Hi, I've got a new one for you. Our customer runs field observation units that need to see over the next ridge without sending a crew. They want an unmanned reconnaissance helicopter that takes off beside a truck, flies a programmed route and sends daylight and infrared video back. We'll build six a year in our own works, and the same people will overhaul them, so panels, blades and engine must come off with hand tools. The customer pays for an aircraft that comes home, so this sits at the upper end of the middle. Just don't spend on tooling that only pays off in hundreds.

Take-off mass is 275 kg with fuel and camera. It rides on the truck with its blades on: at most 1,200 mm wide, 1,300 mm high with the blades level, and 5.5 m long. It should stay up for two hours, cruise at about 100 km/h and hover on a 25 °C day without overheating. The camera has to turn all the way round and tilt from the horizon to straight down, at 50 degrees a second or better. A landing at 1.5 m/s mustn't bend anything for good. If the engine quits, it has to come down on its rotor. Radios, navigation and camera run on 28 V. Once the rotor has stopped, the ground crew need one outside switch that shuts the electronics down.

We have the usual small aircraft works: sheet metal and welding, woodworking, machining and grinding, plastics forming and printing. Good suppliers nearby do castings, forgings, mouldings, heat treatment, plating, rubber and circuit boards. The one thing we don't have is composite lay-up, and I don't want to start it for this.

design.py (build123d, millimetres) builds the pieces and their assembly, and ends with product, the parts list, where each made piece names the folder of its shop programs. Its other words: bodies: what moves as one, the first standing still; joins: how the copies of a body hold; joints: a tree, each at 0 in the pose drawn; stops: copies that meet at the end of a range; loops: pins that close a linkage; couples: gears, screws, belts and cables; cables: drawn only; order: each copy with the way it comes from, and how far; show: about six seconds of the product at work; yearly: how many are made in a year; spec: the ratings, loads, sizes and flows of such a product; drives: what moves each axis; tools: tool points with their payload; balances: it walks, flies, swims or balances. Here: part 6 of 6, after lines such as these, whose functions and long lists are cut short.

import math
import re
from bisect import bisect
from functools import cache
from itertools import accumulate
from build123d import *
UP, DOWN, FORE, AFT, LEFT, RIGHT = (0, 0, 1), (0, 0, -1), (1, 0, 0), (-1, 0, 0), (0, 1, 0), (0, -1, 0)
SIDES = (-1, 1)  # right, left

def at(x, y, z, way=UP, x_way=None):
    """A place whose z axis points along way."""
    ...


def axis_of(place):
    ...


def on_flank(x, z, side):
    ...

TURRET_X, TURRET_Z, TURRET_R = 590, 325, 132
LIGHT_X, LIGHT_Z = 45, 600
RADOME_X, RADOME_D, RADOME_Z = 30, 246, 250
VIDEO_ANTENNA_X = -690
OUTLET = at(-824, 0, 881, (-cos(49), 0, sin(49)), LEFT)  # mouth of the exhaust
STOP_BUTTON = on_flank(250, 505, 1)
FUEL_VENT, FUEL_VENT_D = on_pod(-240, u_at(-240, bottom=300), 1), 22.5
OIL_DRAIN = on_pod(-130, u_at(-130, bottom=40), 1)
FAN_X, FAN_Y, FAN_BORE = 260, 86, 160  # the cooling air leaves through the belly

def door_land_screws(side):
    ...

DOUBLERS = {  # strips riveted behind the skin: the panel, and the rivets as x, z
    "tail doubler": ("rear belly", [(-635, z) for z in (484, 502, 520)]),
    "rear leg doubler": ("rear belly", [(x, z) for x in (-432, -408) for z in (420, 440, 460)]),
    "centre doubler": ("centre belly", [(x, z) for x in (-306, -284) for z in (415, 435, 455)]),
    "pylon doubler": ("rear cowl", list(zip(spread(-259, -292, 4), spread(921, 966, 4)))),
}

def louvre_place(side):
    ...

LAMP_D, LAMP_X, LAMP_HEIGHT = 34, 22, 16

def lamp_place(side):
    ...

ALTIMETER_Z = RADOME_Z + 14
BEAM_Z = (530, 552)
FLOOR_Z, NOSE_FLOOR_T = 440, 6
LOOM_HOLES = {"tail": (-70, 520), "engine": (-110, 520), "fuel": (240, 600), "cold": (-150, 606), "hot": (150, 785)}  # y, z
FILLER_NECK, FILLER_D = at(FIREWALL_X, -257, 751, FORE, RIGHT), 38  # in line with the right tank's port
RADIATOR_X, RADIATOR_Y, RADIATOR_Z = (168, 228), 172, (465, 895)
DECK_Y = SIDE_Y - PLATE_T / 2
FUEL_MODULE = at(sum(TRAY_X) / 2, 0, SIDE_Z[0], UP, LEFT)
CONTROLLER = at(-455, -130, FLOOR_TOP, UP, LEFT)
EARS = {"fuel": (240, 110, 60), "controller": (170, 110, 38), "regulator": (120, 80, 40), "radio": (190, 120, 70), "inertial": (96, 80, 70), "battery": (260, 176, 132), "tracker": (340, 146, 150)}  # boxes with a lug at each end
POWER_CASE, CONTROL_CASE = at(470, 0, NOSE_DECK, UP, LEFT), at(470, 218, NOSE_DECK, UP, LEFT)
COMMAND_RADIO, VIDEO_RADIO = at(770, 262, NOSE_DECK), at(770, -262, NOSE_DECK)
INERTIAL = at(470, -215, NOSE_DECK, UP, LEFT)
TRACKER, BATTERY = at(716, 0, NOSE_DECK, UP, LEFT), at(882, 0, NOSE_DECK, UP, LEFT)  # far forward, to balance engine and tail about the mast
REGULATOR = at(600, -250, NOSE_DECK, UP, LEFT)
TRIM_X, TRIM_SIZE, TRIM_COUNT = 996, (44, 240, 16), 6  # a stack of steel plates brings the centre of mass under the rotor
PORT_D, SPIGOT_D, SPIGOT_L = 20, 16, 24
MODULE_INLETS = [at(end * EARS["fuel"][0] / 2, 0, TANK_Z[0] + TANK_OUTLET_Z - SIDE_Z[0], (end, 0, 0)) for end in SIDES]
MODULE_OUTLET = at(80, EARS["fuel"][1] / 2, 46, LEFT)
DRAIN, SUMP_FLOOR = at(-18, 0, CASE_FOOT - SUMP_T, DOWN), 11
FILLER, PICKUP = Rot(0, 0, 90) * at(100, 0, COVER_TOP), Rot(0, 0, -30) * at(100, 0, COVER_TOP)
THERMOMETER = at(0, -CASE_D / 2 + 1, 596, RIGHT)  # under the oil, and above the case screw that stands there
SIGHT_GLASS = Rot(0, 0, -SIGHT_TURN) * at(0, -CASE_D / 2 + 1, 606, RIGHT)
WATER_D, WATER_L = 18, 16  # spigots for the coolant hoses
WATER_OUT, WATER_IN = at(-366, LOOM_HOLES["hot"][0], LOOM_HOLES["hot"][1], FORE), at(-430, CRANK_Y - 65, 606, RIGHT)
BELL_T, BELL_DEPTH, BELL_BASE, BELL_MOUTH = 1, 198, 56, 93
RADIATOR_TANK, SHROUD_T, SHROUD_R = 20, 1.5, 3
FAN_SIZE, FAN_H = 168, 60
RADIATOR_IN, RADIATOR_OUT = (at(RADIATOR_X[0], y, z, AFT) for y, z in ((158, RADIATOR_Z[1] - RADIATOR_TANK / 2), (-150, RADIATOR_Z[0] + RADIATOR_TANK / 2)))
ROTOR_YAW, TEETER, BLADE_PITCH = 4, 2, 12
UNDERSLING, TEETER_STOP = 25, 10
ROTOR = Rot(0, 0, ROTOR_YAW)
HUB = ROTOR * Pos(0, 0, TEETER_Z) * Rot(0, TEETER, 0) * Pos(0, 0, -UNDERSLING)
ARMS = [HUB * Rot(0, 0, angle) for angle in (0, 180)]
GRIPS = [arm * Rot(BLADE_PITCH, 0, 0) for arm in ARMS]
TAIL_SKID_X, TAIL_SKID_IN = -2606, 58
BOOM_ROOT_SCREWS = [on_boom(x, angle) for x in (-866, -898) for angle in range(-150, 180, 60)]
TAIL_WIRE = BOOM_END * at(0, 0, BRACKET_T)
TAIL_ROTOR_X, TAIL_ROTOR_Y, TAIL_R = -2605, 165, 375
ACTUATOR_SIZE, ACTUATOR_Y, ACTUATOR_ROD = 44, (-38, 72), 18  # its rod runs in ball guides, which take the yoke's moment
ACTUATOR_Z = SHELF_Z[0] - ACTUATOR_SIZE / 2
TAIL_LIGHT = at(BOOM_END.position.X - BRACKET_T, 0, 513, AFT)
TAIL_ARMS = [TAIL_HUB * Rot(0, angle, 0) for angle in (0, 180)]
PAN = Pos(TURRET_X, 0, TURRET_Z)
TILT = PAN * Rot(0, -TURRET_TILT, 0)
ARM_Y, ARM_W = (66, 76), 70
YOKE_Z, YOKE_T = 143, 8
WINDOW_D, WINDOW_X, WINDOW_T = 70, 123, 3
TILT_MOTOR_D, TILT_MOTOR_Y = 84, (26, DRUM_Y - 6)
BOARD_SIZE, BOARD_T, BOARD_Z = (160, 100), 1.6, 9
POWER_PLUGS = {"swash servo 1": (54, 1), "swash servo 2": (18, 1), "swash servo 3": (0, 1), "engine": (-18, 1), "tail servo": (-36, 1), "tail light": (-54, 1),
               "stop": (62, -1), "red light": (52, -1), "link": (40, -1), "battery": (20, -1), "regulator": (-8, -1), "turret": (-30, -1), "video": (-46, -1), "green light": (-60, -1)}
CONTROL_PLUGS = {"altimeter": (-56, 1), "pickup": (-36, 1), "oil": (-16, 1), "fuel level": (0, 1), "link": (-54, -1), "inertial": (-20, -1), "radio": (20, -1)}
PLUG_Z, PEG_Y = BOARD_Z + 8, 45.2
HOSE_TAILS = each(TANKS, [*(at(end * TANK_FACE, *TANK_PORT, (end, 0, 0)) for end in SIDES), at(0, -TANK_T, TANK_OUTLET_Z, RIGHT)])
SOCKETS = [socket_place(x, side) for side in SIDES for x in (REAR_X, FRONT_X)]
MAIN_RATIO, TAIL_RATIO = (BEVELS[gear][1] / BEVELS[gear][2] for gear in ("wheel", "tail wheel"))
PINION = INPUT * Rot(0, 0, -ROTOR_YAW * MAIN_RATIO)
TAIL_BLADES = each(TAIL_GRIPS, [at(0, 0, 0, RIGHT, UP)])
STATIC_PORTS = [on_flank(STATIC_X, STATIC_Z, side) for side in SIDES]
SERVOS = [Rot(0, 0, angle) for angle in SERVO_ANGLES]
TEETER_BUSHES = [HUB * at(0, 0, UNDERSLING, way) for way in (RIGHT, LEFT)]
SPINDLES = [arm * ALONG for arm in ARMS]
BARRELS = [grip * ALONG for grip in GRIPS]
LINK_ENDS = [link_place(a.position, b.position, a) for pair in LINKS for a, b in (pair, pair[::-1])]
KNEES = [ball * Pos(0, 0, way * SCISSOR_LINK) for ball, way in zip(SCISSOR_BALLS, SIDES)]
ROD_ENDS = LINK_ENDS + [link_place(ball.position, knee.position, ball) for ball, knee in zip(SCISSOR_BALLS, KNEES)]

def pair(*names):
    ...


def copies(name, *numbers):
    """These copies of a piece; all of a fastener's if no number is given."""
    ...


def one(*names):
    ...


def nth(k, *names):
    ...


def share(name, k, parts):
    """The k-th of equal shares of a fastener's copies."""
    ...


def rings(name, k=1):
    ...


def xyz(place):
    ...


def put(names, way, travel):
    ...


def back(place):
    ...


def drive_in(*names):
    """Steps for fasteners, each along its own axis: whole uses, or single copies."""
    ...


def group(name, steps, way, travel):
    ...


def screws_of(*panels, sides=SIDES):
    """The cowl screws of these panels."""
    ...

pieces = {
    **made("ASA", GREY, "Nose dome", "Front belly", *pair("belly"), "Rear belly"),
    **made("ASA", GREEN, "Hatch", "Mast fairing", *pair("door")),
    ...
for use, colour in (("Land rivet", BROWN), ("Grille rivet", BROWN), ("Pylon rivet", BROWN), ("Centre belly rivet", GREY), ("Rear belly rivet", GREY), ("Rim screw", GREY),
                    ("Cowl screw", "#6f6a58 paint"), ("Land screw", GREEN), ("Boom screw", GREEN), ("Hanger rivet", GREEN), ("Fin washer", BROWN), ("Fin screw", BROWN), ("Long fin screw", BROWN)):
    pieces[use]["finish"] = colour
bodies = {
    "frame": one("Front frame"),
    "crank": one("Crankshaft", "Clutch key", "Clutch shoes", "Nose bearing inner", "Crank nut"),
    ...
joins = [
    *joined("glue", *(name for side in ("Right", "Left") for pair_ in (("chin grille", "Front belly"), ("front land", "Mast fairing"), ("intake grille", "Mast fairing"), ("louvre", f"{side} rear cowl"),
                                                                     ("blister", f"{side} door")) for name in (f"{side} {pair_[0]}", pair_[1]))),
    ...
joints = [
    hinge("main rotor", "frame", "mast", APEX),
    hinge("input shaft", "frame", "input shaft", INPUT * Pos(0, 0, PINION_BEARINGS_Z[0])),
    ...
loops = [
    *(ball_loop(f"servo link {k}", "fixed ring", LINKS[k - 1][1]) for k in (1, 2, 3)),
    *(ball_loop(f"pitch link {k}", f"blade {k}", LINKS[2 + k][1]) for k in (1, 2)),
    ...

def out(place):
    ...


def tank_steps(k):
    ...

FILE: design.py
def link_steps(k, rod_name):
    """A link is screwed together aside, then goes on sideways with its balls."""
    low, high = LINK_ENDS[2 * k - 2], LINK_ENDS[2 * k - 1]
    steps = [put(rod_name, UP, 10), put(f"Link nut-{2 * k - 1}", back(low), 30), put(f"Link nut-{2 * k}", back(high), 30),
             put(nth(2 * k - 1, "Rod end", "Ball"), back(low), 30), put(nth(2 * k, "Rod end", "Ball"), back(high), 30)]
    return group(f"link {k}", steps, out(low), 40)


def scissor_steps(k, ring_screw):
    way = axis_of(ROD_ENDS[9 + k])
    link = group(f"scissor link {k}", [put(f"Eye bolt-{k}", UP, 10), put(f"Link nut-{10 + k}", -way, 30), put(nth(10 + k, "Rod end", "Ball"), -way, 30)], out(KNEES[k - 1]), 40)
    return [put(f"Scissor arm-{k}", out(KNEES[k - 1]), 40), *drive_in(f"Scissor pin-{2 * k - 1}"), *link, *drive_in(f"Scissor pin-{2 * k}", ring_screw)]


def grip_steps(k):
    """The bearings go into the grip, and a tube through its shoulder presses their inner rings onto the spindle."""
    spindle = SPINDLES[k - 1]
    inside = [put(f"Grip-{k}", UP, 10), put(rings("Outboard bearing", k), back(spindle), 90), put(f"Spindle sleeve-{k}", back(spindle), 70), put(rings("Spindle bearing", k), back(spindle), 30)]
    stack = [put(nth(k, "Thrust housing washer", "Thrust shaft washer"), spindle, 125), *group(f"spindle shim {k}", [put(f"Spindle shim-{k}", UP, 10), put(f"Shim seal-{k}", spindle, 15)], spindle, 125),
             put(f"Spindle nut-{k}", spindle, 125)]
    return [put(f"Spindle collar-{k}", spindle, 160), *group(f"grip cap {k}", [put(f"Grip cap-{k}", UP, 10), put(f"Grip seal-{k}", back(spindle), 20)], spindle, 155), *group(f"grip {k}", inside, spindle, 145),
            *stack, put(f"Spindle pin-{k}", Plane(ARMS[k - 1]).y_dir, 90), put(f"Pitch horn-{k}", Plane(ARMS[k - 1]).y_dir, 80)]


def blade_steps(k):
    trailing = -Plane(GRIPS[k - 1]).y_dir
    return group(f"blade {k}", [put(f"Blade spar-{k}", UP, 10), put(share("Blade dowel", k, 2), trailing, 30), put(f"Blade afterbody-{k}", trailing, 160), *drive_in(f"Balance screw-{k}")], BARRELS[k - 1], 90)


def tail_grip_steps(k):
    arm = TAIL_ARMS[k - 1]
    return [put(f"Tail grip-{k}", arm, 60), put(rings("Tail grip bearing", k), arm, 90), put(f"Tail shim-{k}", arm, 70),
            put(nth(k, "Tail housing washer", "Tail shaft washer"), arm, 70), put(f"Tail nut washer-{k}", arm, 60), put(f"Tail spindle nut-{k}", arm, 60), *drive_in(f"Tail nut pin-{k}")]


def tail_blade_steps(k):
    plates = [put(f"Root plate-{2 * k - 1 + e}", axis_of(TAIL_BLADES[k - 1]) * way, 10) for e, way in enumerate((1, -1))]
    return group(f"tail blade {k}", [put(f"Tail blade-{k}", UP, 10), *plates], TAIL_ARMS[k - 1], 45)


def doubler_steps(panel):
    return [put(f"{name} {piece}-1", back(on_flank(*points[0], side)), 30) for piece, (on, points) in DOUBLERS.items() if on == panel for name, side in zip(("Right", "Left"), SIDES)]


def rear_cowl_steps(k, side, name):
    inside = (0, -side, 0)
    steps = [put(f"{name} rear cowl-1", UP, 10), put(f"{name} louvre-1", back(louvre_place(side)), 60),
             *(put(f"{name} {piece}-1", inside, 60) for piece in ("side grille", "rear land", "pylon doubler")), *drive_in(*(c for use in ("Land rivet", "Grille rivet", "Pylon rivet") for c in share(use, k, 2)))]
    return [*group(f"{name} rear cowl", steps, (0, side, 0), 500), *screws_of("rear cowl", sides=[side])]


def door_steps(k, side, name, light):
    steps = [put(f"{name} door-1", UP, 10), put(f"{name} blister-1", (0, side, 0), 30), put(f"{light} light-1", lamp_place(side), 40), put(f"Static port-{k}", STATIC_PORTS[k - 1], 30), *drive_in(f"Port nut-{k}")]
    return [*group(f"{name} door", steps, (0, side, 0), 250), *screws_of("door", sides=[side]), *drive_in(*copies("Land screw")[DOOR_LAND * (k - 1):DOOR_LAND * k])]


DOOR_LAND = len(door_land_screws(1))
engine_steps = [
    put("Engine floor-1", UP, 10), put(copies("Engine rib", 1, 2), DOWN, 20), *drive_in("Engine rib screw"), put(copies("Knee", 1, 2), UP, 30), *drive_in("Knee foot screw"),
    put(copies("Engine mount", 1, 2, 3, 4), UP, 30), *drive_in("Mount screw"), put("Engine controller-1", UP, 30), *drive_in("Engine bay screw"),
    put("Video antenna-1", DOWN, 30), *drive_in("Video antenna screw"), put(one("Engine", "Crankshaft"), UP, 60), *drive_in("Engine screw"),
    put("Clutch key-1", UP, 20), put(one("Clutch shoes", "Clutch drum"), FORE, 150),
    put("Throttle body-1", LEFT, 30), *drive_in("Throttle screw"), put("Muffler-1", RIGHT, 250), *drive_in("Header screw"),
]
pinion_steps = [
    put("Cartridge-1", UP, 10), put(rings("Pinion bearing", 1), FORE, 30), put("Pinion shim-2", AFT, 80), put("Pinion spacer-1", AFT, 80), put(rings("Pinion bearing", 2), AFT, 40),
    *group("pinion shaft", [put("Pinion-1", UP, 10), put("Pinion shim-1", AFT, 200)], FORE, 200), put("Pinion seal-1", AFT, 125), put("Seal sleeve-1", AFT, 125), put("Cartridge seal-1", FORE, 60),
]
cooler_steps = [
    put("Shroud-1", UP, 10), put("Shroud side-1", RIGHT, 20), put("Shroud side-2", LEFT, 20), put(copies("Fan", 1, 2), DOWN, 20),
    {"put": copies("Fan screw"), "path": [[0, 0, 70], [-220, 0, 0]]}, put("Radiator-1", AFT, 70), *drive_in("Shroud screw"),
]
turning_steps = [put("Turning ring-1", UP, 10), put(rings("Swash bearing"), DOWN, 30), put("Lower retainer-1", DOWN, 20), *drive_in("Lower retainer screw")]
gearbox_steps = [
    put("Gearbox case-1", UP, 10), put("Sight glass-1", SIGHT_GLASS, 25), put("Oil thermometer-1", THERMOMETER, 30), put(rings("Lift bearing"), DOWN, 40),
    *group("mast", [put("Mast-1", UP, 10), put("Wheel key-1", out(ROTOR), 20), put("Wheel key-2", -out(ROTOR), 20), put("Crown wheel-1", DOWN, 110), put("Wheel shim-1", DOWN, 50)], UP, 180),
    put("Mast nut-1", DOWN, 25), *group("sump", [put("Sump-1", UP, 10), put("Sump seal-1", UP, 15), put("Drain plug-1", DRAIN, 20)], DOWN, 25), *drive_in("Sump screw"),
    *group("pinion", pinion_steps, AFT, 70), *drive_in("Cartridge screw"), put("Bridge-1", AFT, 135), *drive_in("Pinch screw-2"), put("Pinion key-1", out(PINION), 20),
    *group("upper pulley", [put(one("Freewheel hub", "Freewheel ring"), UP, 10), put("Freewheel key-1", out(PINION), 15), put("Upper pulley-1", AFT, 70)], AFT, 110), put("Pinion nut-1", AFT, 50), put("Belt-1", AFT, 110),
    *group("cover", [put("Gearbox cover-1", UP, 10), put("Cover seal-1", DOWN, 20)], UP, 550), *drive_in("Cover screw"), put(one("Oil filler", "Rotor pickup"), UP, 100),
    put(rings("Mast bearing"), UP, 430), put("Mast seal-1", UP, 420), put("Guide-1", UP, 410), *drive_in("Guide screw"),
    *(put(nth(k, "Servo", "Servo output"), UP, 130) for k in (1, 2, 3)), *drive_in("Servo screw"),
    *(put(f"Servo arm-{k}", out(SERVOS[k - 1]), 30) for k in (1, 2, 3)), *drive_in("Servo arm screw"),
    put("Fixed collar-1", UP, 390), *drive_in("Dog screw"),
    *group("swashplate", [put("Fixed ring-1", UP, 10), put(one("Swash ball", "Swash socket"), UP, 40), *group("turning ring", turning_steps, UP, 30), put("Upper retainer-1", UP, 20), *drive_in("Upper retainer screw")], UP, 320),
    *(step for k in (1, 2, 3) for step in link_steps(k, f"Servo rod-{k}")), *drive_in("Servo ball screw", *copies("Fixed ring screw", 1, 2, 3)), *scissor_steps(1, "Fixed ring screw-4"),
    put("Turning collar-1", UP, 220), *drive_in("Driver pin", "Collar screw"), *scissor_steps(2, "Turning ring screw-3"),
    *drive_in("Stop pin"), put("Teeter stop-1", out(ROTOR), 30), put("Teeter stop-2", -out(ROTOR), 30), *drive_in("Stop screw"),
]
head_steps = [
    put("Hub-1", UP, 10), *(put(f"Teeter bush-{k}", Plane(HUB).y_dir * -side, 19.5) for k, side in zip((1, 2), SIDES)), *(put(f"Teeter liner-{k}", TEETER_BUSHES[k - 1], 30) for k in (1, 2)),
    *grip_steps(1), *grip_steps(2), *drive_in("Grip screw", "Horn screw"),
]
boom_steps = [
    put("Right boom half-1", UP, 10), put("Left boom half-1", LEFT, 30), put("Boom plug-1", AFT, 150), *drive_in(*copies("Boom screw")[len(BOOM_ROOT_SCREWS):]),
    put("Tail bracket-1", AFT, 30), *drive_in("Bracket screw"), put("Stabiliser saddle-1", UP, 30), put("Stabiliser-1", UP, 30), *drive_in("Stabiliser screw"),
    put(one("Front hanger", "Rear hanger"), UP, 30), *drive_in("Hanger rivet"), put(rings("Shaft bearing", 2), AFT, 30), put(rings("Shaft bearing", 3), AFT, 30),
]
tail_gearbox_steps = [
    put("Tail gearbox-1", UP, 10), put("Tail oil filler-1", UP, 20),
    *group("tail output", [put("Tail output-1", UP, 10), put("Tail pinion-1", RIGHT, 50), *drive_in("Tail pin-1"), put(rings("Tail bearing", 2), RIGHT, 20), put("Tail cap-1", RIGHT, 20)], RIGHT, 240),
    *group("tail nose", [put("Tail nose-1", UP, 10), put(rings("Tail bearing", 3), RIGHT, 40)], LEFT, 160),
    *group("tail input", [put("Tail input-1", UP, 10), put(rings("Wheel bearing"), AFT, 20), put(rings("Tail bearing", 1), FORE, 20), put("Tail wheel-1", AFT, 90), put("Tail collar-1", FORE, 45)], FORE, 50),
    *drive_in("Tail cover screw"), put("Rear coupling-1", FORE, 40),
]
spider_steps = [
    put("Pitch yoke-1", UP, 10), put(rings("Slider bearing"), RIGHT, 20), put("Yoke retainer-1", RIGHT, 20), *drive_in("Yoke retainer screw"), put("Spider-1", LEFT, 30), put("Circlip-1", RIGHT, 15),
]

turret_steps = [
    put("Turret drum-1", UP, 10), put("Window-1", out(TILT), 20), put(one("Tilt motor", "Tilt output"), RIGHT, 150), *drive_in("Tilt motor screw"),
    *group("camera", [put("Drum lid-1", UP, 10), put(rings("Idler bearing"), RIGHT, 20), put("Camera-1", LEFT, 20), *drive_in("Camera screw")], RIGHT, 110), *drive_in("Drum screw"),
    put("Driven arm-1", LEFT, 20), *drive_in("Tilt output screw"), put("Idler arm-1", RIGHT, 20), put("Idler pin-1", RIGHT, 30),
    *group("turret yoke", [put("Turret yoke-1", UP, 10), put(one("Pan motor", "Pan output"), UP, 20), *drive_in("Pan output screw")], UP, 30), *drive_in("Turret arm screw"),
    put("Turret cheek-1", LEFT, 140), put("Turret cheek-2", RIGHT, 140), *drive_in("Cheek screw", "Rim screw"),
]
order = [
    put("Deck-1", UP, 10), put("Right side plate-1", RIGHT, 30), put("Left side plate-1", LEFT, 30), *drive_in("Deck screw"), put("Front frame-1", FORE, 30), put("Firewall-1", AFT, 30),
    put(copies("Grommet", *range(1, len(LOOM_HOLES) + 1)), FORE, 20), put("Rear frame-1", AFT, 30), *drive_in("Frame screw"), put("Filler neck-1", AFT, 120), *drive_in("Filler nut"),
    # the belt hangs from the gearbox; the engine slides its pulley into it, and the eccentric then draws it tight
    *group("gearbox", gearbox_steps, UP, 400), *drive_in("Gearbox screw"), put("Front coupling-1", AFT, 30), *group("engine", engine_steps, AFT, 220), *drive_in("Engine floor screw"),
    {"group": "eccentric", "steps": [put("Eccentric-1", UP, 10), put(rings("Nose bearing"), AFT, 25)]}, {"put": ["@eccentric"], "path": [[30, 0, 0], [0, 0, -200]]},
    put("Crank nut-1", FORE, 20), *drive_in("Pinch screw-1"), put(copies("Nose rib", 1, 2), FORE, 30), *drive_in("Nose rib screw"),
    *group("cooler", cooler_steps, UP, 580), *drive_in("Radiator screw"),
    *group("fuel tray", [put("Fuel tray-1", UP, 10), put("Fuel pump-1", UP, 20), *drive_in("Fuel module screw")], DOWN, 90), *drive_in("Tray screw"), *tank_steps(1), *tank_steps(2),
    *(put(f"{name} {bay} sill-1", (0, side, 0), 120) for bay in ("centre", "front", "rear") for name, side in zip(("Right", "Left"), SIDES)), *drive_in("Sill screw", "Longeron screw"),
    {"put": ["Nose frame-1"], "path": [[0, 0, 23], [240, 0, 0]]}, *drive_in("Nose frame screw"),
    *group("tail frame", [put("Tail frame-1", UP, 10), put(rings("Shaft bearing", 1), AFT, 30)], AFT, 30), *drive_in("Tail frame screw", "Rear sill screw"),
    put("Boom root-1", AFT, 30), *drive_in("Boom root screw", "Short root screw"), put("Tail deck-1", UP, 30), *drive_in("Knee head screw", "Tail deck screw"),
    put("Nose floor-1", FORE, 620), *drive_in("Nose floor screw"), *group("turret", turret_steps, DOWN, 250), *drive_in("Pan motor screw"),
    put([*copies("Avionics case", 1, 2), *one("Inertial unit", "Regulator", "Satellite antenna")], UP, 400), put(one("Command radio", "Video transmitter", "Turret electronics"), FORE, 340),
    put("Battery-1", UP, 200), put("Command antenna-1", DOWN, 60), *drive_in("Avionics screw"),
    *(put(f"Trim weight-{k + 1}", UP, 140) for k in range(TRIM_COUNT)), *drive_in("Trim bolt", "Trim nut"),
    put(one("Power board", "Control board"), UP, 60), *drive_in("Board screw"), put(copies("Avionics lid", 1, 2), UP, 30), *drive_in("Lid screw"),
    *group("boom", boom_steps, AFT, 100), *drive_in(*copies("Boom screw")[:len(BOOM_ROOT_SCREWS)]), put("Tail shaft-1", AFT, 2300),
    *group("tail gearbox", tail_gearbox_steps, AFT, 200), *drive_in("Tail gearbox screw"), put(one("Tail servo", "Tail servo rod"), LEFT, 120), *drive_in("Actuator screw"), put("Tail light-1", TAIL_LIGHT, 130),
    put("Slider key-1", UP, 20), *group("spider", spider_steps, LEFT, 110), *drive_in("Yoke screw"),
    *group("tail rotor", [put("Tail hub-1", UP, 10), *tail_grip_steps(1), *tail_grip_steps(2)], LEFT, 50), *drive_in("Tail pin-2"),
    *(put([f"Tail link-{k}", *copies("Tail ball", 2 * k - 1, 2 * k)], -out(TAIL_ARMS[k - 1]), 40) for k in (1, 2)), *drive_in("Tail ball screw"),
    *tail_blade_steps(1), *tail_blade_steps(2), *drive_in("Tail blade bolt", "Tail blade nut"),
    put("Fin saddle-1", RIGHT, 40), put("Fin-1", RIGHT, 30), *drive_in("Fin washer", "Long fin screw", "Fin screw"), put("Tail skid-1", DOWN, TAIL_SKID_IN + 15),
    *group("rotor head", head_steps, UP, 120), put("Teeter pin-1", -Plane(ROTOR).y_dir, 100), put("Teeter pin screw-1", UP, 35), put("Mast cap-1", UP, 30), put("Lifting eye-1", UP, 30),
    *link_steps(4, "Pitch rod-1"), *link_steps(5, "Pitch rod-2"), *drive_in(*copies("Turning ring screw", 1, 2), "Horn ball screw"),
    *blade_steps(1), *blade_steps(2), *drive_in("Blade washer", "Blade bolt", "Blade nut"),
    *group("exhaust", [put("Exhaust bell-1", UP, 10), put("Exhaust rim-1", OUTLET, 70)], OUTLET, 60), put(copies("Bell screw"), OUTLET, BELL_DEPTH + 20),
    *group("front belly", [put("Front belly-1", UP, 10), put(one(*pair("chin grille")), UP, 40)], DOWN, 380), *screws_of("front belly"),
    *group("centre belly", [put("Right belly-1", UP, 10), put("Left belly-1", LEFT, 20), put("Stop button-1", STOP_BUTTON, 30), *drive_in("Button nut"), *doubler_steps("centre belly"), *drive_in("Centre belly rivet"),
                            *group("radome", [put("Belly radome-1", UP, 10), put("Altimeter-1", UP, 120), *drive_in("Altimeter screw")], DOWN, 40)], DOWN, 220), *screws_of("centre belly"),
    *group("rear belly", [put("Rear belly-1", UP, 10), put("Rear fairing-1", DOWN, 60), *doubler_steps("rear belly"), *drive_in("Rear belly rivet")], DOWN, 300), *screws_of("rear belly"),
    put(copies("Saddle", 1, 2, 3, 4), DOWN, 30), *drive_in("Saddle screw"), put(copies("Saddle liner", 1, 3, 5, 7), DOWN, 30), put(copies("Cross tube", 1, 2), DOWN, 60),
    *(step for k in (1, 2, 3, 4) for step in group(f"saddle cap {k}", [put(f"Saddle cap-{k}", UP, 10), put(f"Saddle liner-{2 * k}", UP, 30)], DOWN, 30)), *drive_in("Saddle cap screw"),
    *(step for k in (1, 2) for step in group(f"skid {k}", [put(f"Skid-{k}", UP, 10), put(f"Skid cap-{2 * k - 1}", AFT, 30), put(f"Skid cap-{2 * k}", FORE, 30), put(copies("Socket", 2 * k - 1, 2 * k), SOCKETS[2 * k - 1], 30),
                                                          *drive_in(*share("Socket screw", k, 2))], back(SOCKETS[2 * k - 1]), 80)),
    *drive_in("Leg bolt", "Leg nut"),
    *rear_cowl_steps(1, -1, "Right"), *rear_cowl_steps(2, 1, "Left"), put("Fuel door-1", RIGHT, 60), *screws_of("fuel door"),
    {"group": "mast fairing", "steps": [put("Mast fairing-1", UP, 10), put(one("Front grille", *pair("intake grille", "front land")), DOWN, 120)]},
    {"put": ["@mast fairing"], "path": [[0, 0, 30], [1100, 0, 0]]}, *screws_of("mast fairing"),
    *drive_in(*copies("Land screw")[2 * DOOR_LAND:]), *door_steps(1, -1, "Right", "Green"), *door_steps(2, 1, "Left", "Red"),
    put("Right front cowl-1", RIGHT, 200), put("Left front cowl-1", LEFT, 200), put("Hatch-1", UP, 120), *screws_of("front cowl", "hatch"), put("Nose dome-1", FORE, 260), *screws_of("nose dome"),
]


def cable(diameter, *corners, finish="black rubber", body="frame", frame=Location()):
    """A run through corners, each rounded to four diameters."""
    points = [(frame * Pos(*corner)).position for corner in corners]
    ways = [(b - a).normalized() for a, b in zip(points, points[1:])]
    through = [(points[0], ways[0])]
    for point, before, after in zip(points[1:], ways, ways[1:]):
        reach = diameter * max(4 * math.tan(math.radians(before.get_angle(after)) / 2), 1)
        through += [(point - before * reach, before), (point + after * reach, after)]
    return {"d": diameter, "finish": finish, "through": [[body, xyz(point), xyz(way)] for point, way in [*through, (points[-1], ways[-1])]]}


def lead(place, length):
    """A point and the corner straight out from it."""
    return xyz(place), xyz(place * Pos(0, 0, length))


def plug(case, plugs, name, length):
    along, edge = plugs[name]
    return lead(case * at(along, edge * BOARD_SIZE[1] / 2, PLUG_Z, (0, edge, 0)), length)


def power(name, length):
    return plug(POWER_CASE, POWER_PLUGS, name, length)


def control(name, length):
    return plug(CONTROL_CASE, CONTROL_PLUGS, name, length)


def socket_of(kind, frame, end, length):
    """Down into one of the two connectors on a bought box."""
    return lead(frame * Pos(end * EARS[kind][0] / 4, 0, EARS[kind][2] + 8), length)[::-1]


def loom(name, ahead, behind, dy=0, dz=0):
    """Aft through a grommet of the firewall."""
    y, z = LOOM_HOLES[name]
    return (ahead, y + dy, z + dz), (behind, y + dy, z + dz)


def alley(side, z, end=140, low=None, start=380):
    """Aft between the radiator's shroud and a side plate; a run that goes on under the deck drops to low."""
    y = side * ALLEY_Y
    return ((start, y, z), (end, y, z)) if low is None else ((start, y, z), (315, y, z), (265, y, low), (end, y, low))


def into_fan(side):
    centre, corner = Vector(FAN_X, side * FAN_Y, 395), Vector(330, side * ALLEY_Y, 395)
    return xyz(corner), xyz(centre + (corner - centre).normalized() * (FAN_SIZE / 2 - 1))


def static_line(k, length):
    return lead(STATIC_PORTS[k] * at(0, 0, -20, DOWN), length)


def into_servo(k):
    return lead(SERVOS[k - 1] * at(72, 70, 740, LEFT), 50)[::-1]


def into_light(side):
    return lead(on_flank(LIGHT_X, LIGHT_Z, side) * at(0, 0, LAMP_HEIGHT, DOWN), 55)[::-1]


def hose_tail(k, length):
    return lead(HOSE_TAILS[k] * Pos(0, 0, SPIGOT_L), length)


FUEL_HOSE, COOLANT_HOSE = "#3a3a3a rubber", "#27479c rubber"
BOOM_WIRE_Z, ALLEY_Y = TAIL_WIRE.position.Z, (RADIATOR_Y + SHROUD_T + DECK_Y) / 2

# Supply rails
#   28 V 70 A: the engine's generator through the regulator. Two 20 A outputs feed the radiator fans (14 A each), which run while the engine does.
#   28 V bus, 40 A: the regulator's third output, in parallel with the 24 V 24 Ah battery behind its 50 A fuse; both land on the power board.
#   28 V main rail, 35 A with every load at its rating: from the bus through relays K1 and K2 side by side, either of which carries it alone.
#       Each coil has its own fuse and its own pole of the stop button, which is the master switch too; with the rotor turning, the engine is stopped over the command link.
#   24 V starter feed, 60 A for seconds: from the battery's 100 A fuse to the starter relay in the engine controller.
#   5 V 1 A and 3.3 V 0.3 A: made on the control board.
# Loads, each behind its own fuse on the main rail; four-core cables also carry the RS-485 bus from the control board
#   swash servos 1 to 3 (4 A each, 8 A peak), tail servo (2.5 A): driver and absolute encoder inside
#   engine controller (5.5 A): drives ignition, injector and throttle servo, fuel pump and shut-off valve, and starter
#   turret (7 A): its electronics, pan motor, its slip ring, tilt motor, its slip ring, camera; drivers and encoders inside
#   video transmitter (4 A), three lights (0.1 A each), control board (3 A)
#   on the control board, each with a fuse of its own: command radio (2 A), inertial unit (0.5 A), radar altimeter (0.3 A); inputs for rotor pickup, oil thermometer and fuel level
# Cables and hoses are drawn without their plugs, ties and clips
cables = [
    cable(8, *power("battery", 60), (620, 65, 735), *socket_of("battery", BATTERY, 1, 39)),
    cable(7, *power("regulator", 50), (585, -70, 655), *socket_of("regulator", REGULATOR, 1, 44)),
    cable(9, *socket_of("regulator", REGULATOR, -1, 74)[::-1], (520, -ALLEY_Y, 680), *alley(-1, 680, 150, 542)[1:], *loom("engine", 40, -375, 6, -4), (-480, -25, 505), (-626, -25, 505), (-626, 60, 505)),
    cable(8, *socket_of("battery", BATTERY, -1, 39)[::-1], (630, -65, 735), (520, -ALLEY_Y, 665), *alley(-1, 665, 150, 533)[1:], *loom("engine", 60, -365, -6, -4), *socket_of("controller", CONTROLLER, -1, 44)),
    cable(8, *socket_of("controller", CONTROLLER, 1, 68)[::-1], (-475, 35, 564), (-530, 35, 564)),
    cable(6, *power("engine", 36), *alley(-1, 635, 150, 525), *loom("engine", 70, -418, 0, 6), (-418, -110, 488)),
    cable(6, (-510, -130, 470), (-550, -130, 470), (-610, -125, 585), (-680, -40, 585), (-680, 125, 595), (-660, 150, 690), (-590, 150, 690)),
    cable(4, (-510, -142, 470), (-556, -142, 470), (-612, -137, 593), (-690, -44, 593), (-690, 135, 605), (-650, 191, 670), (-540, 191, 670)),
    cable(4, (-418, -135, 488), (-418, -135, 526), *loom("engine", -380, -20, -8, 6), (40, -60, 506), *socket_of("fuel", FUEL_MODULE, -1, 22)),
    cable(5, *power("swash servo 1", 40), *alley(1, 740, 72), into_servo(1)[1]),
    cable(5, *power("swash servo 2", 40), *alley(1, 720, -150), (-175, 10, 740), *into_servo(2)),
    cable(5, *power("swash servo 3", 40), *alley(-1, 740), *into_servo(3)),
    cable(6, (560, -225, 578), (530, -225, 578), (530, -135, 578), (410, -135, 578), (375, -ALLEY_Y, 590), (330, -ALLEY_Y, 570), *into_fan(-1)),
    cable(6, (560, -210, 590), (535, -210, 590), (535, -125, 590), (400, -125, 590), (372, 0, 610), (372, ALLEY_Y, 590), (330, ALLEY_Y, 570), *into_fan(1)),
    cable(5, *power("tail servo", 36), *alley(-1, 620, 150, 519), *loom("tail", 90, -400, 6, 5), (-560, -25, 530), (-760, -3, BOOM_WIRE_Z + 3), (-2548, -3, BOOM_WIRE_Z + 3), (-2562, -3, ACTUATOR_Z), (TAIL_ROTOR_X + ACTUATOR_SIZE / 2, -3, ACTUATOR_Z)),
    cable(3, *power("tail light", 30), *alley(-1, 610, 150, 514), *loom("tail", 100, -400, 6, -5), (-560, -25, 522), (-760, 3, BOOM_WIRE_Z - 4), (-2562, 3, BOOM_WIRE_Z - 4), (-2572, 3, TAIL_LIGHT.position.Z + 17)),
    cable(3, *power("red light", 32), (552, 100, 660), (440, 400, 640), (330, 440, 600), *into_light(1)),
    cable(3, *power("green light", 32), (552, -110, 690), (440, -400, 660), (330, -440, 600), *into_light(-1)),
    cable(4, *power("stop", 30), (550, 105, 650), (440, 400, 625), (377, 435, 595), (320, 440, 560), *lead(STOP_BUTTON * at(0, 0, -22, DOWN), 22)[::-1]),
    cable(5, *power("link", 45), *control("link", 45)[::-1]),
    cable(5, *power("turret", 42), (600, -90, 750), *socket_of("tracker", TRACKER, -1, 34)),
    cable(7, *socket_of("tracker", TRACKER, 1, 40)[::-1], (650, 85, 756), (TURRET_X + 12, 0, 690), (TURRET_X + 12, 0, BEAM_Z[1])),
    cable(5, *power("video", 45), (565, -130, 690), (640, -240, 700), *socket_of("radio", VIDEO_RADIO, -1, 40)),
    cable(3, (700, -170, 600), (700, -202, 600)),
    cable(4, *socket_of("radio", VIDEO_RADIO, 1, 75)[::-1], (620, -200, 725), (520, -ALLEY_Y, 650), *alley(-1, 650, 150, 508)[1:], *loom("tail", 110, -400, -6), (-560, -32, 518), (VIDEO_ANTENNA_X, 0, 505), (VIDEO_ANTENNA_X, 0, FLOOR_Z)),
    cable(4, *control("inertial", 35), (555, 170, 690), *socket_of("inertial", INERTIAL, 1, 54)),
    cable(3, (580, 172, 700), (545, 172, 700), *socket_of("inertial", INERTIAL, -1, 64)),
    cable(4, *control("radio", 40), (600, 250, 670), *socket_of("radio", COMMAND_RADIO, -1, 34)),
    cable(4, *socket_of("radio", COMMAND_RADIO, 1, 30)[::-1], (905, 215, 666), (905, 215, 508), (860, 80, 508), (860, 34, 508)),
    cable(4, *control("altimeter", 30), *alley(1, 600, 148, 520, 360), (148, 100, 385), (RADOME_X, 0, 385), (RADOME_X, 0, ALTIMETER_Z + 50)),
    cable(3, *control("pickup", 20), *alley(1, 765, 152, start=400), (152, -50, 765), *lead(PICKUP * Pos(0, 0, 26), 35)[::-1]),
    cable(3, *control("oil", 20), (400, 170, 625), *alley(-1, 700, 150, 600, 372), (0, -ALLEY_Y, THERMOMETER.position.Z), xyz(THERMOMETER * Pos(0, 0, 26))),
    cable(3, *control("fuel level", 20), *alley(1, 615, 150, 530, 400), *socket_of("fuel", FUEL_MODULE, 1, 30)),
    cable(3, (0, 0, YOKE_Z + 20), (0, 0, YOKE_Z - 5.5), (48, 50, YOKE_Z - 5.5), (48, 84, 80), (0, 100, 30), (0, 100, 0), (0, ARM_Y[0], 0), body="turret yoke", frame=PAN),
    cable(3, (0, 41, TILT_MOTOR_D / 2), (0, 41, 66), (0, 0, 66), (0, 0, 44), body="turret drum", frame=TILT),
    # static pressure, from both doors to the barometer
    cable(6, *static_line(0, 26), (400, -400, 690), (450, -330, 612), (450, -263, 612), finish="clear"),
    cable(6, *static_line(1, 26), (400, 400, 690), (450, 250, 712), (450, -138, 712), (450, -138, 616), (450, -167, 616), finish="clear"),
    # fuel: refuelling, vent link, vent and overflow, the two outlets, pressure line; then the gearbox's oil drain
    cable(22, xyz(FILLER_NECK * Pos(0, 0, 15 + SPIGOT_L)), hose_tail(1, 0)[0], finish=FUEL_HOSE),
    cable(22, *hose_tail(0, 92), *hose_tail(4, 92)[::-1], finish=FUEL_HOSE),
    cable(22, *hose_tail(3, 92), (-312, 290, 560), *lead(FUEL_VENT * at(0, 0, 0, DOWN), 70)[::-1], finish=FUEL_HOSE),
    *(cable(22, hose_tail(k, 0)[0], xyz(FUEL_MODULE * inlet * Pos(0, 0, SPIGOT_L)), finish=FUEL_HOSE) for k, inlet in zip((2, 5), MODULE_INLETS)),
    cable(12, *lead(FUEL_MODULE * MODULE_OUTLET * Pos(0, 0, SPIGOT_L), 110), (-235, 170, 462), (-255, 245, 485), *loom("fuel", -262, -385), (-465, 215, 620), (-465, 215, 677), finish=FUEL_HOSE),
    cable(12, *lead(DRAIN * Pos(0, 0, 26), 45), *lead(OIL_DRAIN * at(0, 0, 0, DOWN), 50)[::-1], finish=FUEL_HOSE),
    # coolant: to the radiator and back
    cable(25, *lead(WATER_OUT * Pos(0, 0, WATER_L), 200), *lead(RADIATOR_IN * Pos(0, 0, WATER_L), 130)[::-1], finish=COOLANT_HOSE),
    cable(25, *lead(RADIATOR_OUT * Pos(0, 0, WATER_L), 26), (70, -150, 495), (-165, -150, 495), *loom("cold", -270, WATER_IN.position.X), xyz(WATER_IN * Pos(0, 0, WATER_L)), finish=COOLANT_HOSE),
]
ROTOR_SPEED = 785 * 6  # degrees a second

product = {
    "name": "Unmanned observation helicopter",
    "yearly": 6,
    "pieces": pieces,
    "bodies": bodies,
    "joins": joins,
    "joints": joints,
    "loops": loops,
    "stops": [{"joint": "teeter", "at": side * TEETER_STOP - TEETER, "between": ["Hub-1", f"Teeter stop-{k}"]} for k, side in ((1, 1), (2, -1))],
    "couples": [
        {"follows": "input shaft", "drive": "main rotor", "ratio": -MAIN_RATIO, "between": ["Pinion-1", "Crown wheel-1"]},
        {"follows": "crankshaft", "drive": "input shaft", "between": ["Clutch drum-1", "Upper pulley-1"], "belt": "Belt-1"},
        {"follows": "tail rotor", "drive": "input shaft", "ratio": TAIL_RATIO, "between": ["Tail pinion-1", "Tail wheel-1"]},
    ],
    "drives": [
        {"joint": "main rotor", "by": one("Engine", "Crankshaft"), "rated": 540, "peak": 690, "speed": ROTOR_SPEED},
        *({"joint": f"swash servo {k}", "by": nth(k, "Servo", "Servo output"), "rated": 55, "peak": 80, "speed": 87} for k in (1, 2, 3)),
        {"joint": "tail servo", "by": one("Tail servo", "Tail servo rod"), "rated": 800, "peak": 1400, "speed": 55},
        {"joint": "turret pan", "by": one("Pan motor", "Pan output"), "rated": 3, "peak": 7, "speed": 60},
        {"joint": "turret tilt", "by": one("Tilt output", "Tilt motor"), "rated": 2, "peak": 4, "speed": 60},
    ],
    "tools": [{"on": "Camera-1", "at": xyz(TILT * Pos(WINDOW_X, 0, 0)), "payload_kg": 0}],  # the camera itself is the payload
    "balances": True,
    "cables": cables,
    "order": order,
    "show": [
        {"move": {"main rotor": 360}, "seconds": 1.5},
        {"move": {"main rotor": 900, "swash servo 1": -14, "swash servo 2": -14, "swash servo 3": -14, "tail servo": -6, "turret tilt": 45}, "seconds": 1.2, "steady": True},
        {"move": {"main rotor": 1440, "swash servo 1": 14, "swash servo 2": -14, "swash servo 3": -14, "teeter": 4, "turret pan": -70}, "seconds": 1.2, "steady": True},
        {"move": {"main rotor": 1980, "swash servo 1": 0, "swash servo 2": 14, "swash servo 3": -14, "teeter": -6, "tail servo": 6, "turret pan": 60, "turret tilt": 90}, "seconds": 1.2, "steady": True},
        {"move": {"main rotor": 2520, "swash servo 1": 0, "swash servo 2": 0, "swash servo 3": 0, "teeter": 0, "tail servo": 0, "turret pan": 0, "turret tilt": 0}, "seconds": 1.4},
    ],
    "spec": {"grams": 275000, "size": [None, 1200, 1300], "volts": 28,
             "loads": [{"joint": "main rotor", "newton_metres": 540}, {"joint": "tail rotor", "newton_metres": 18}]},
}
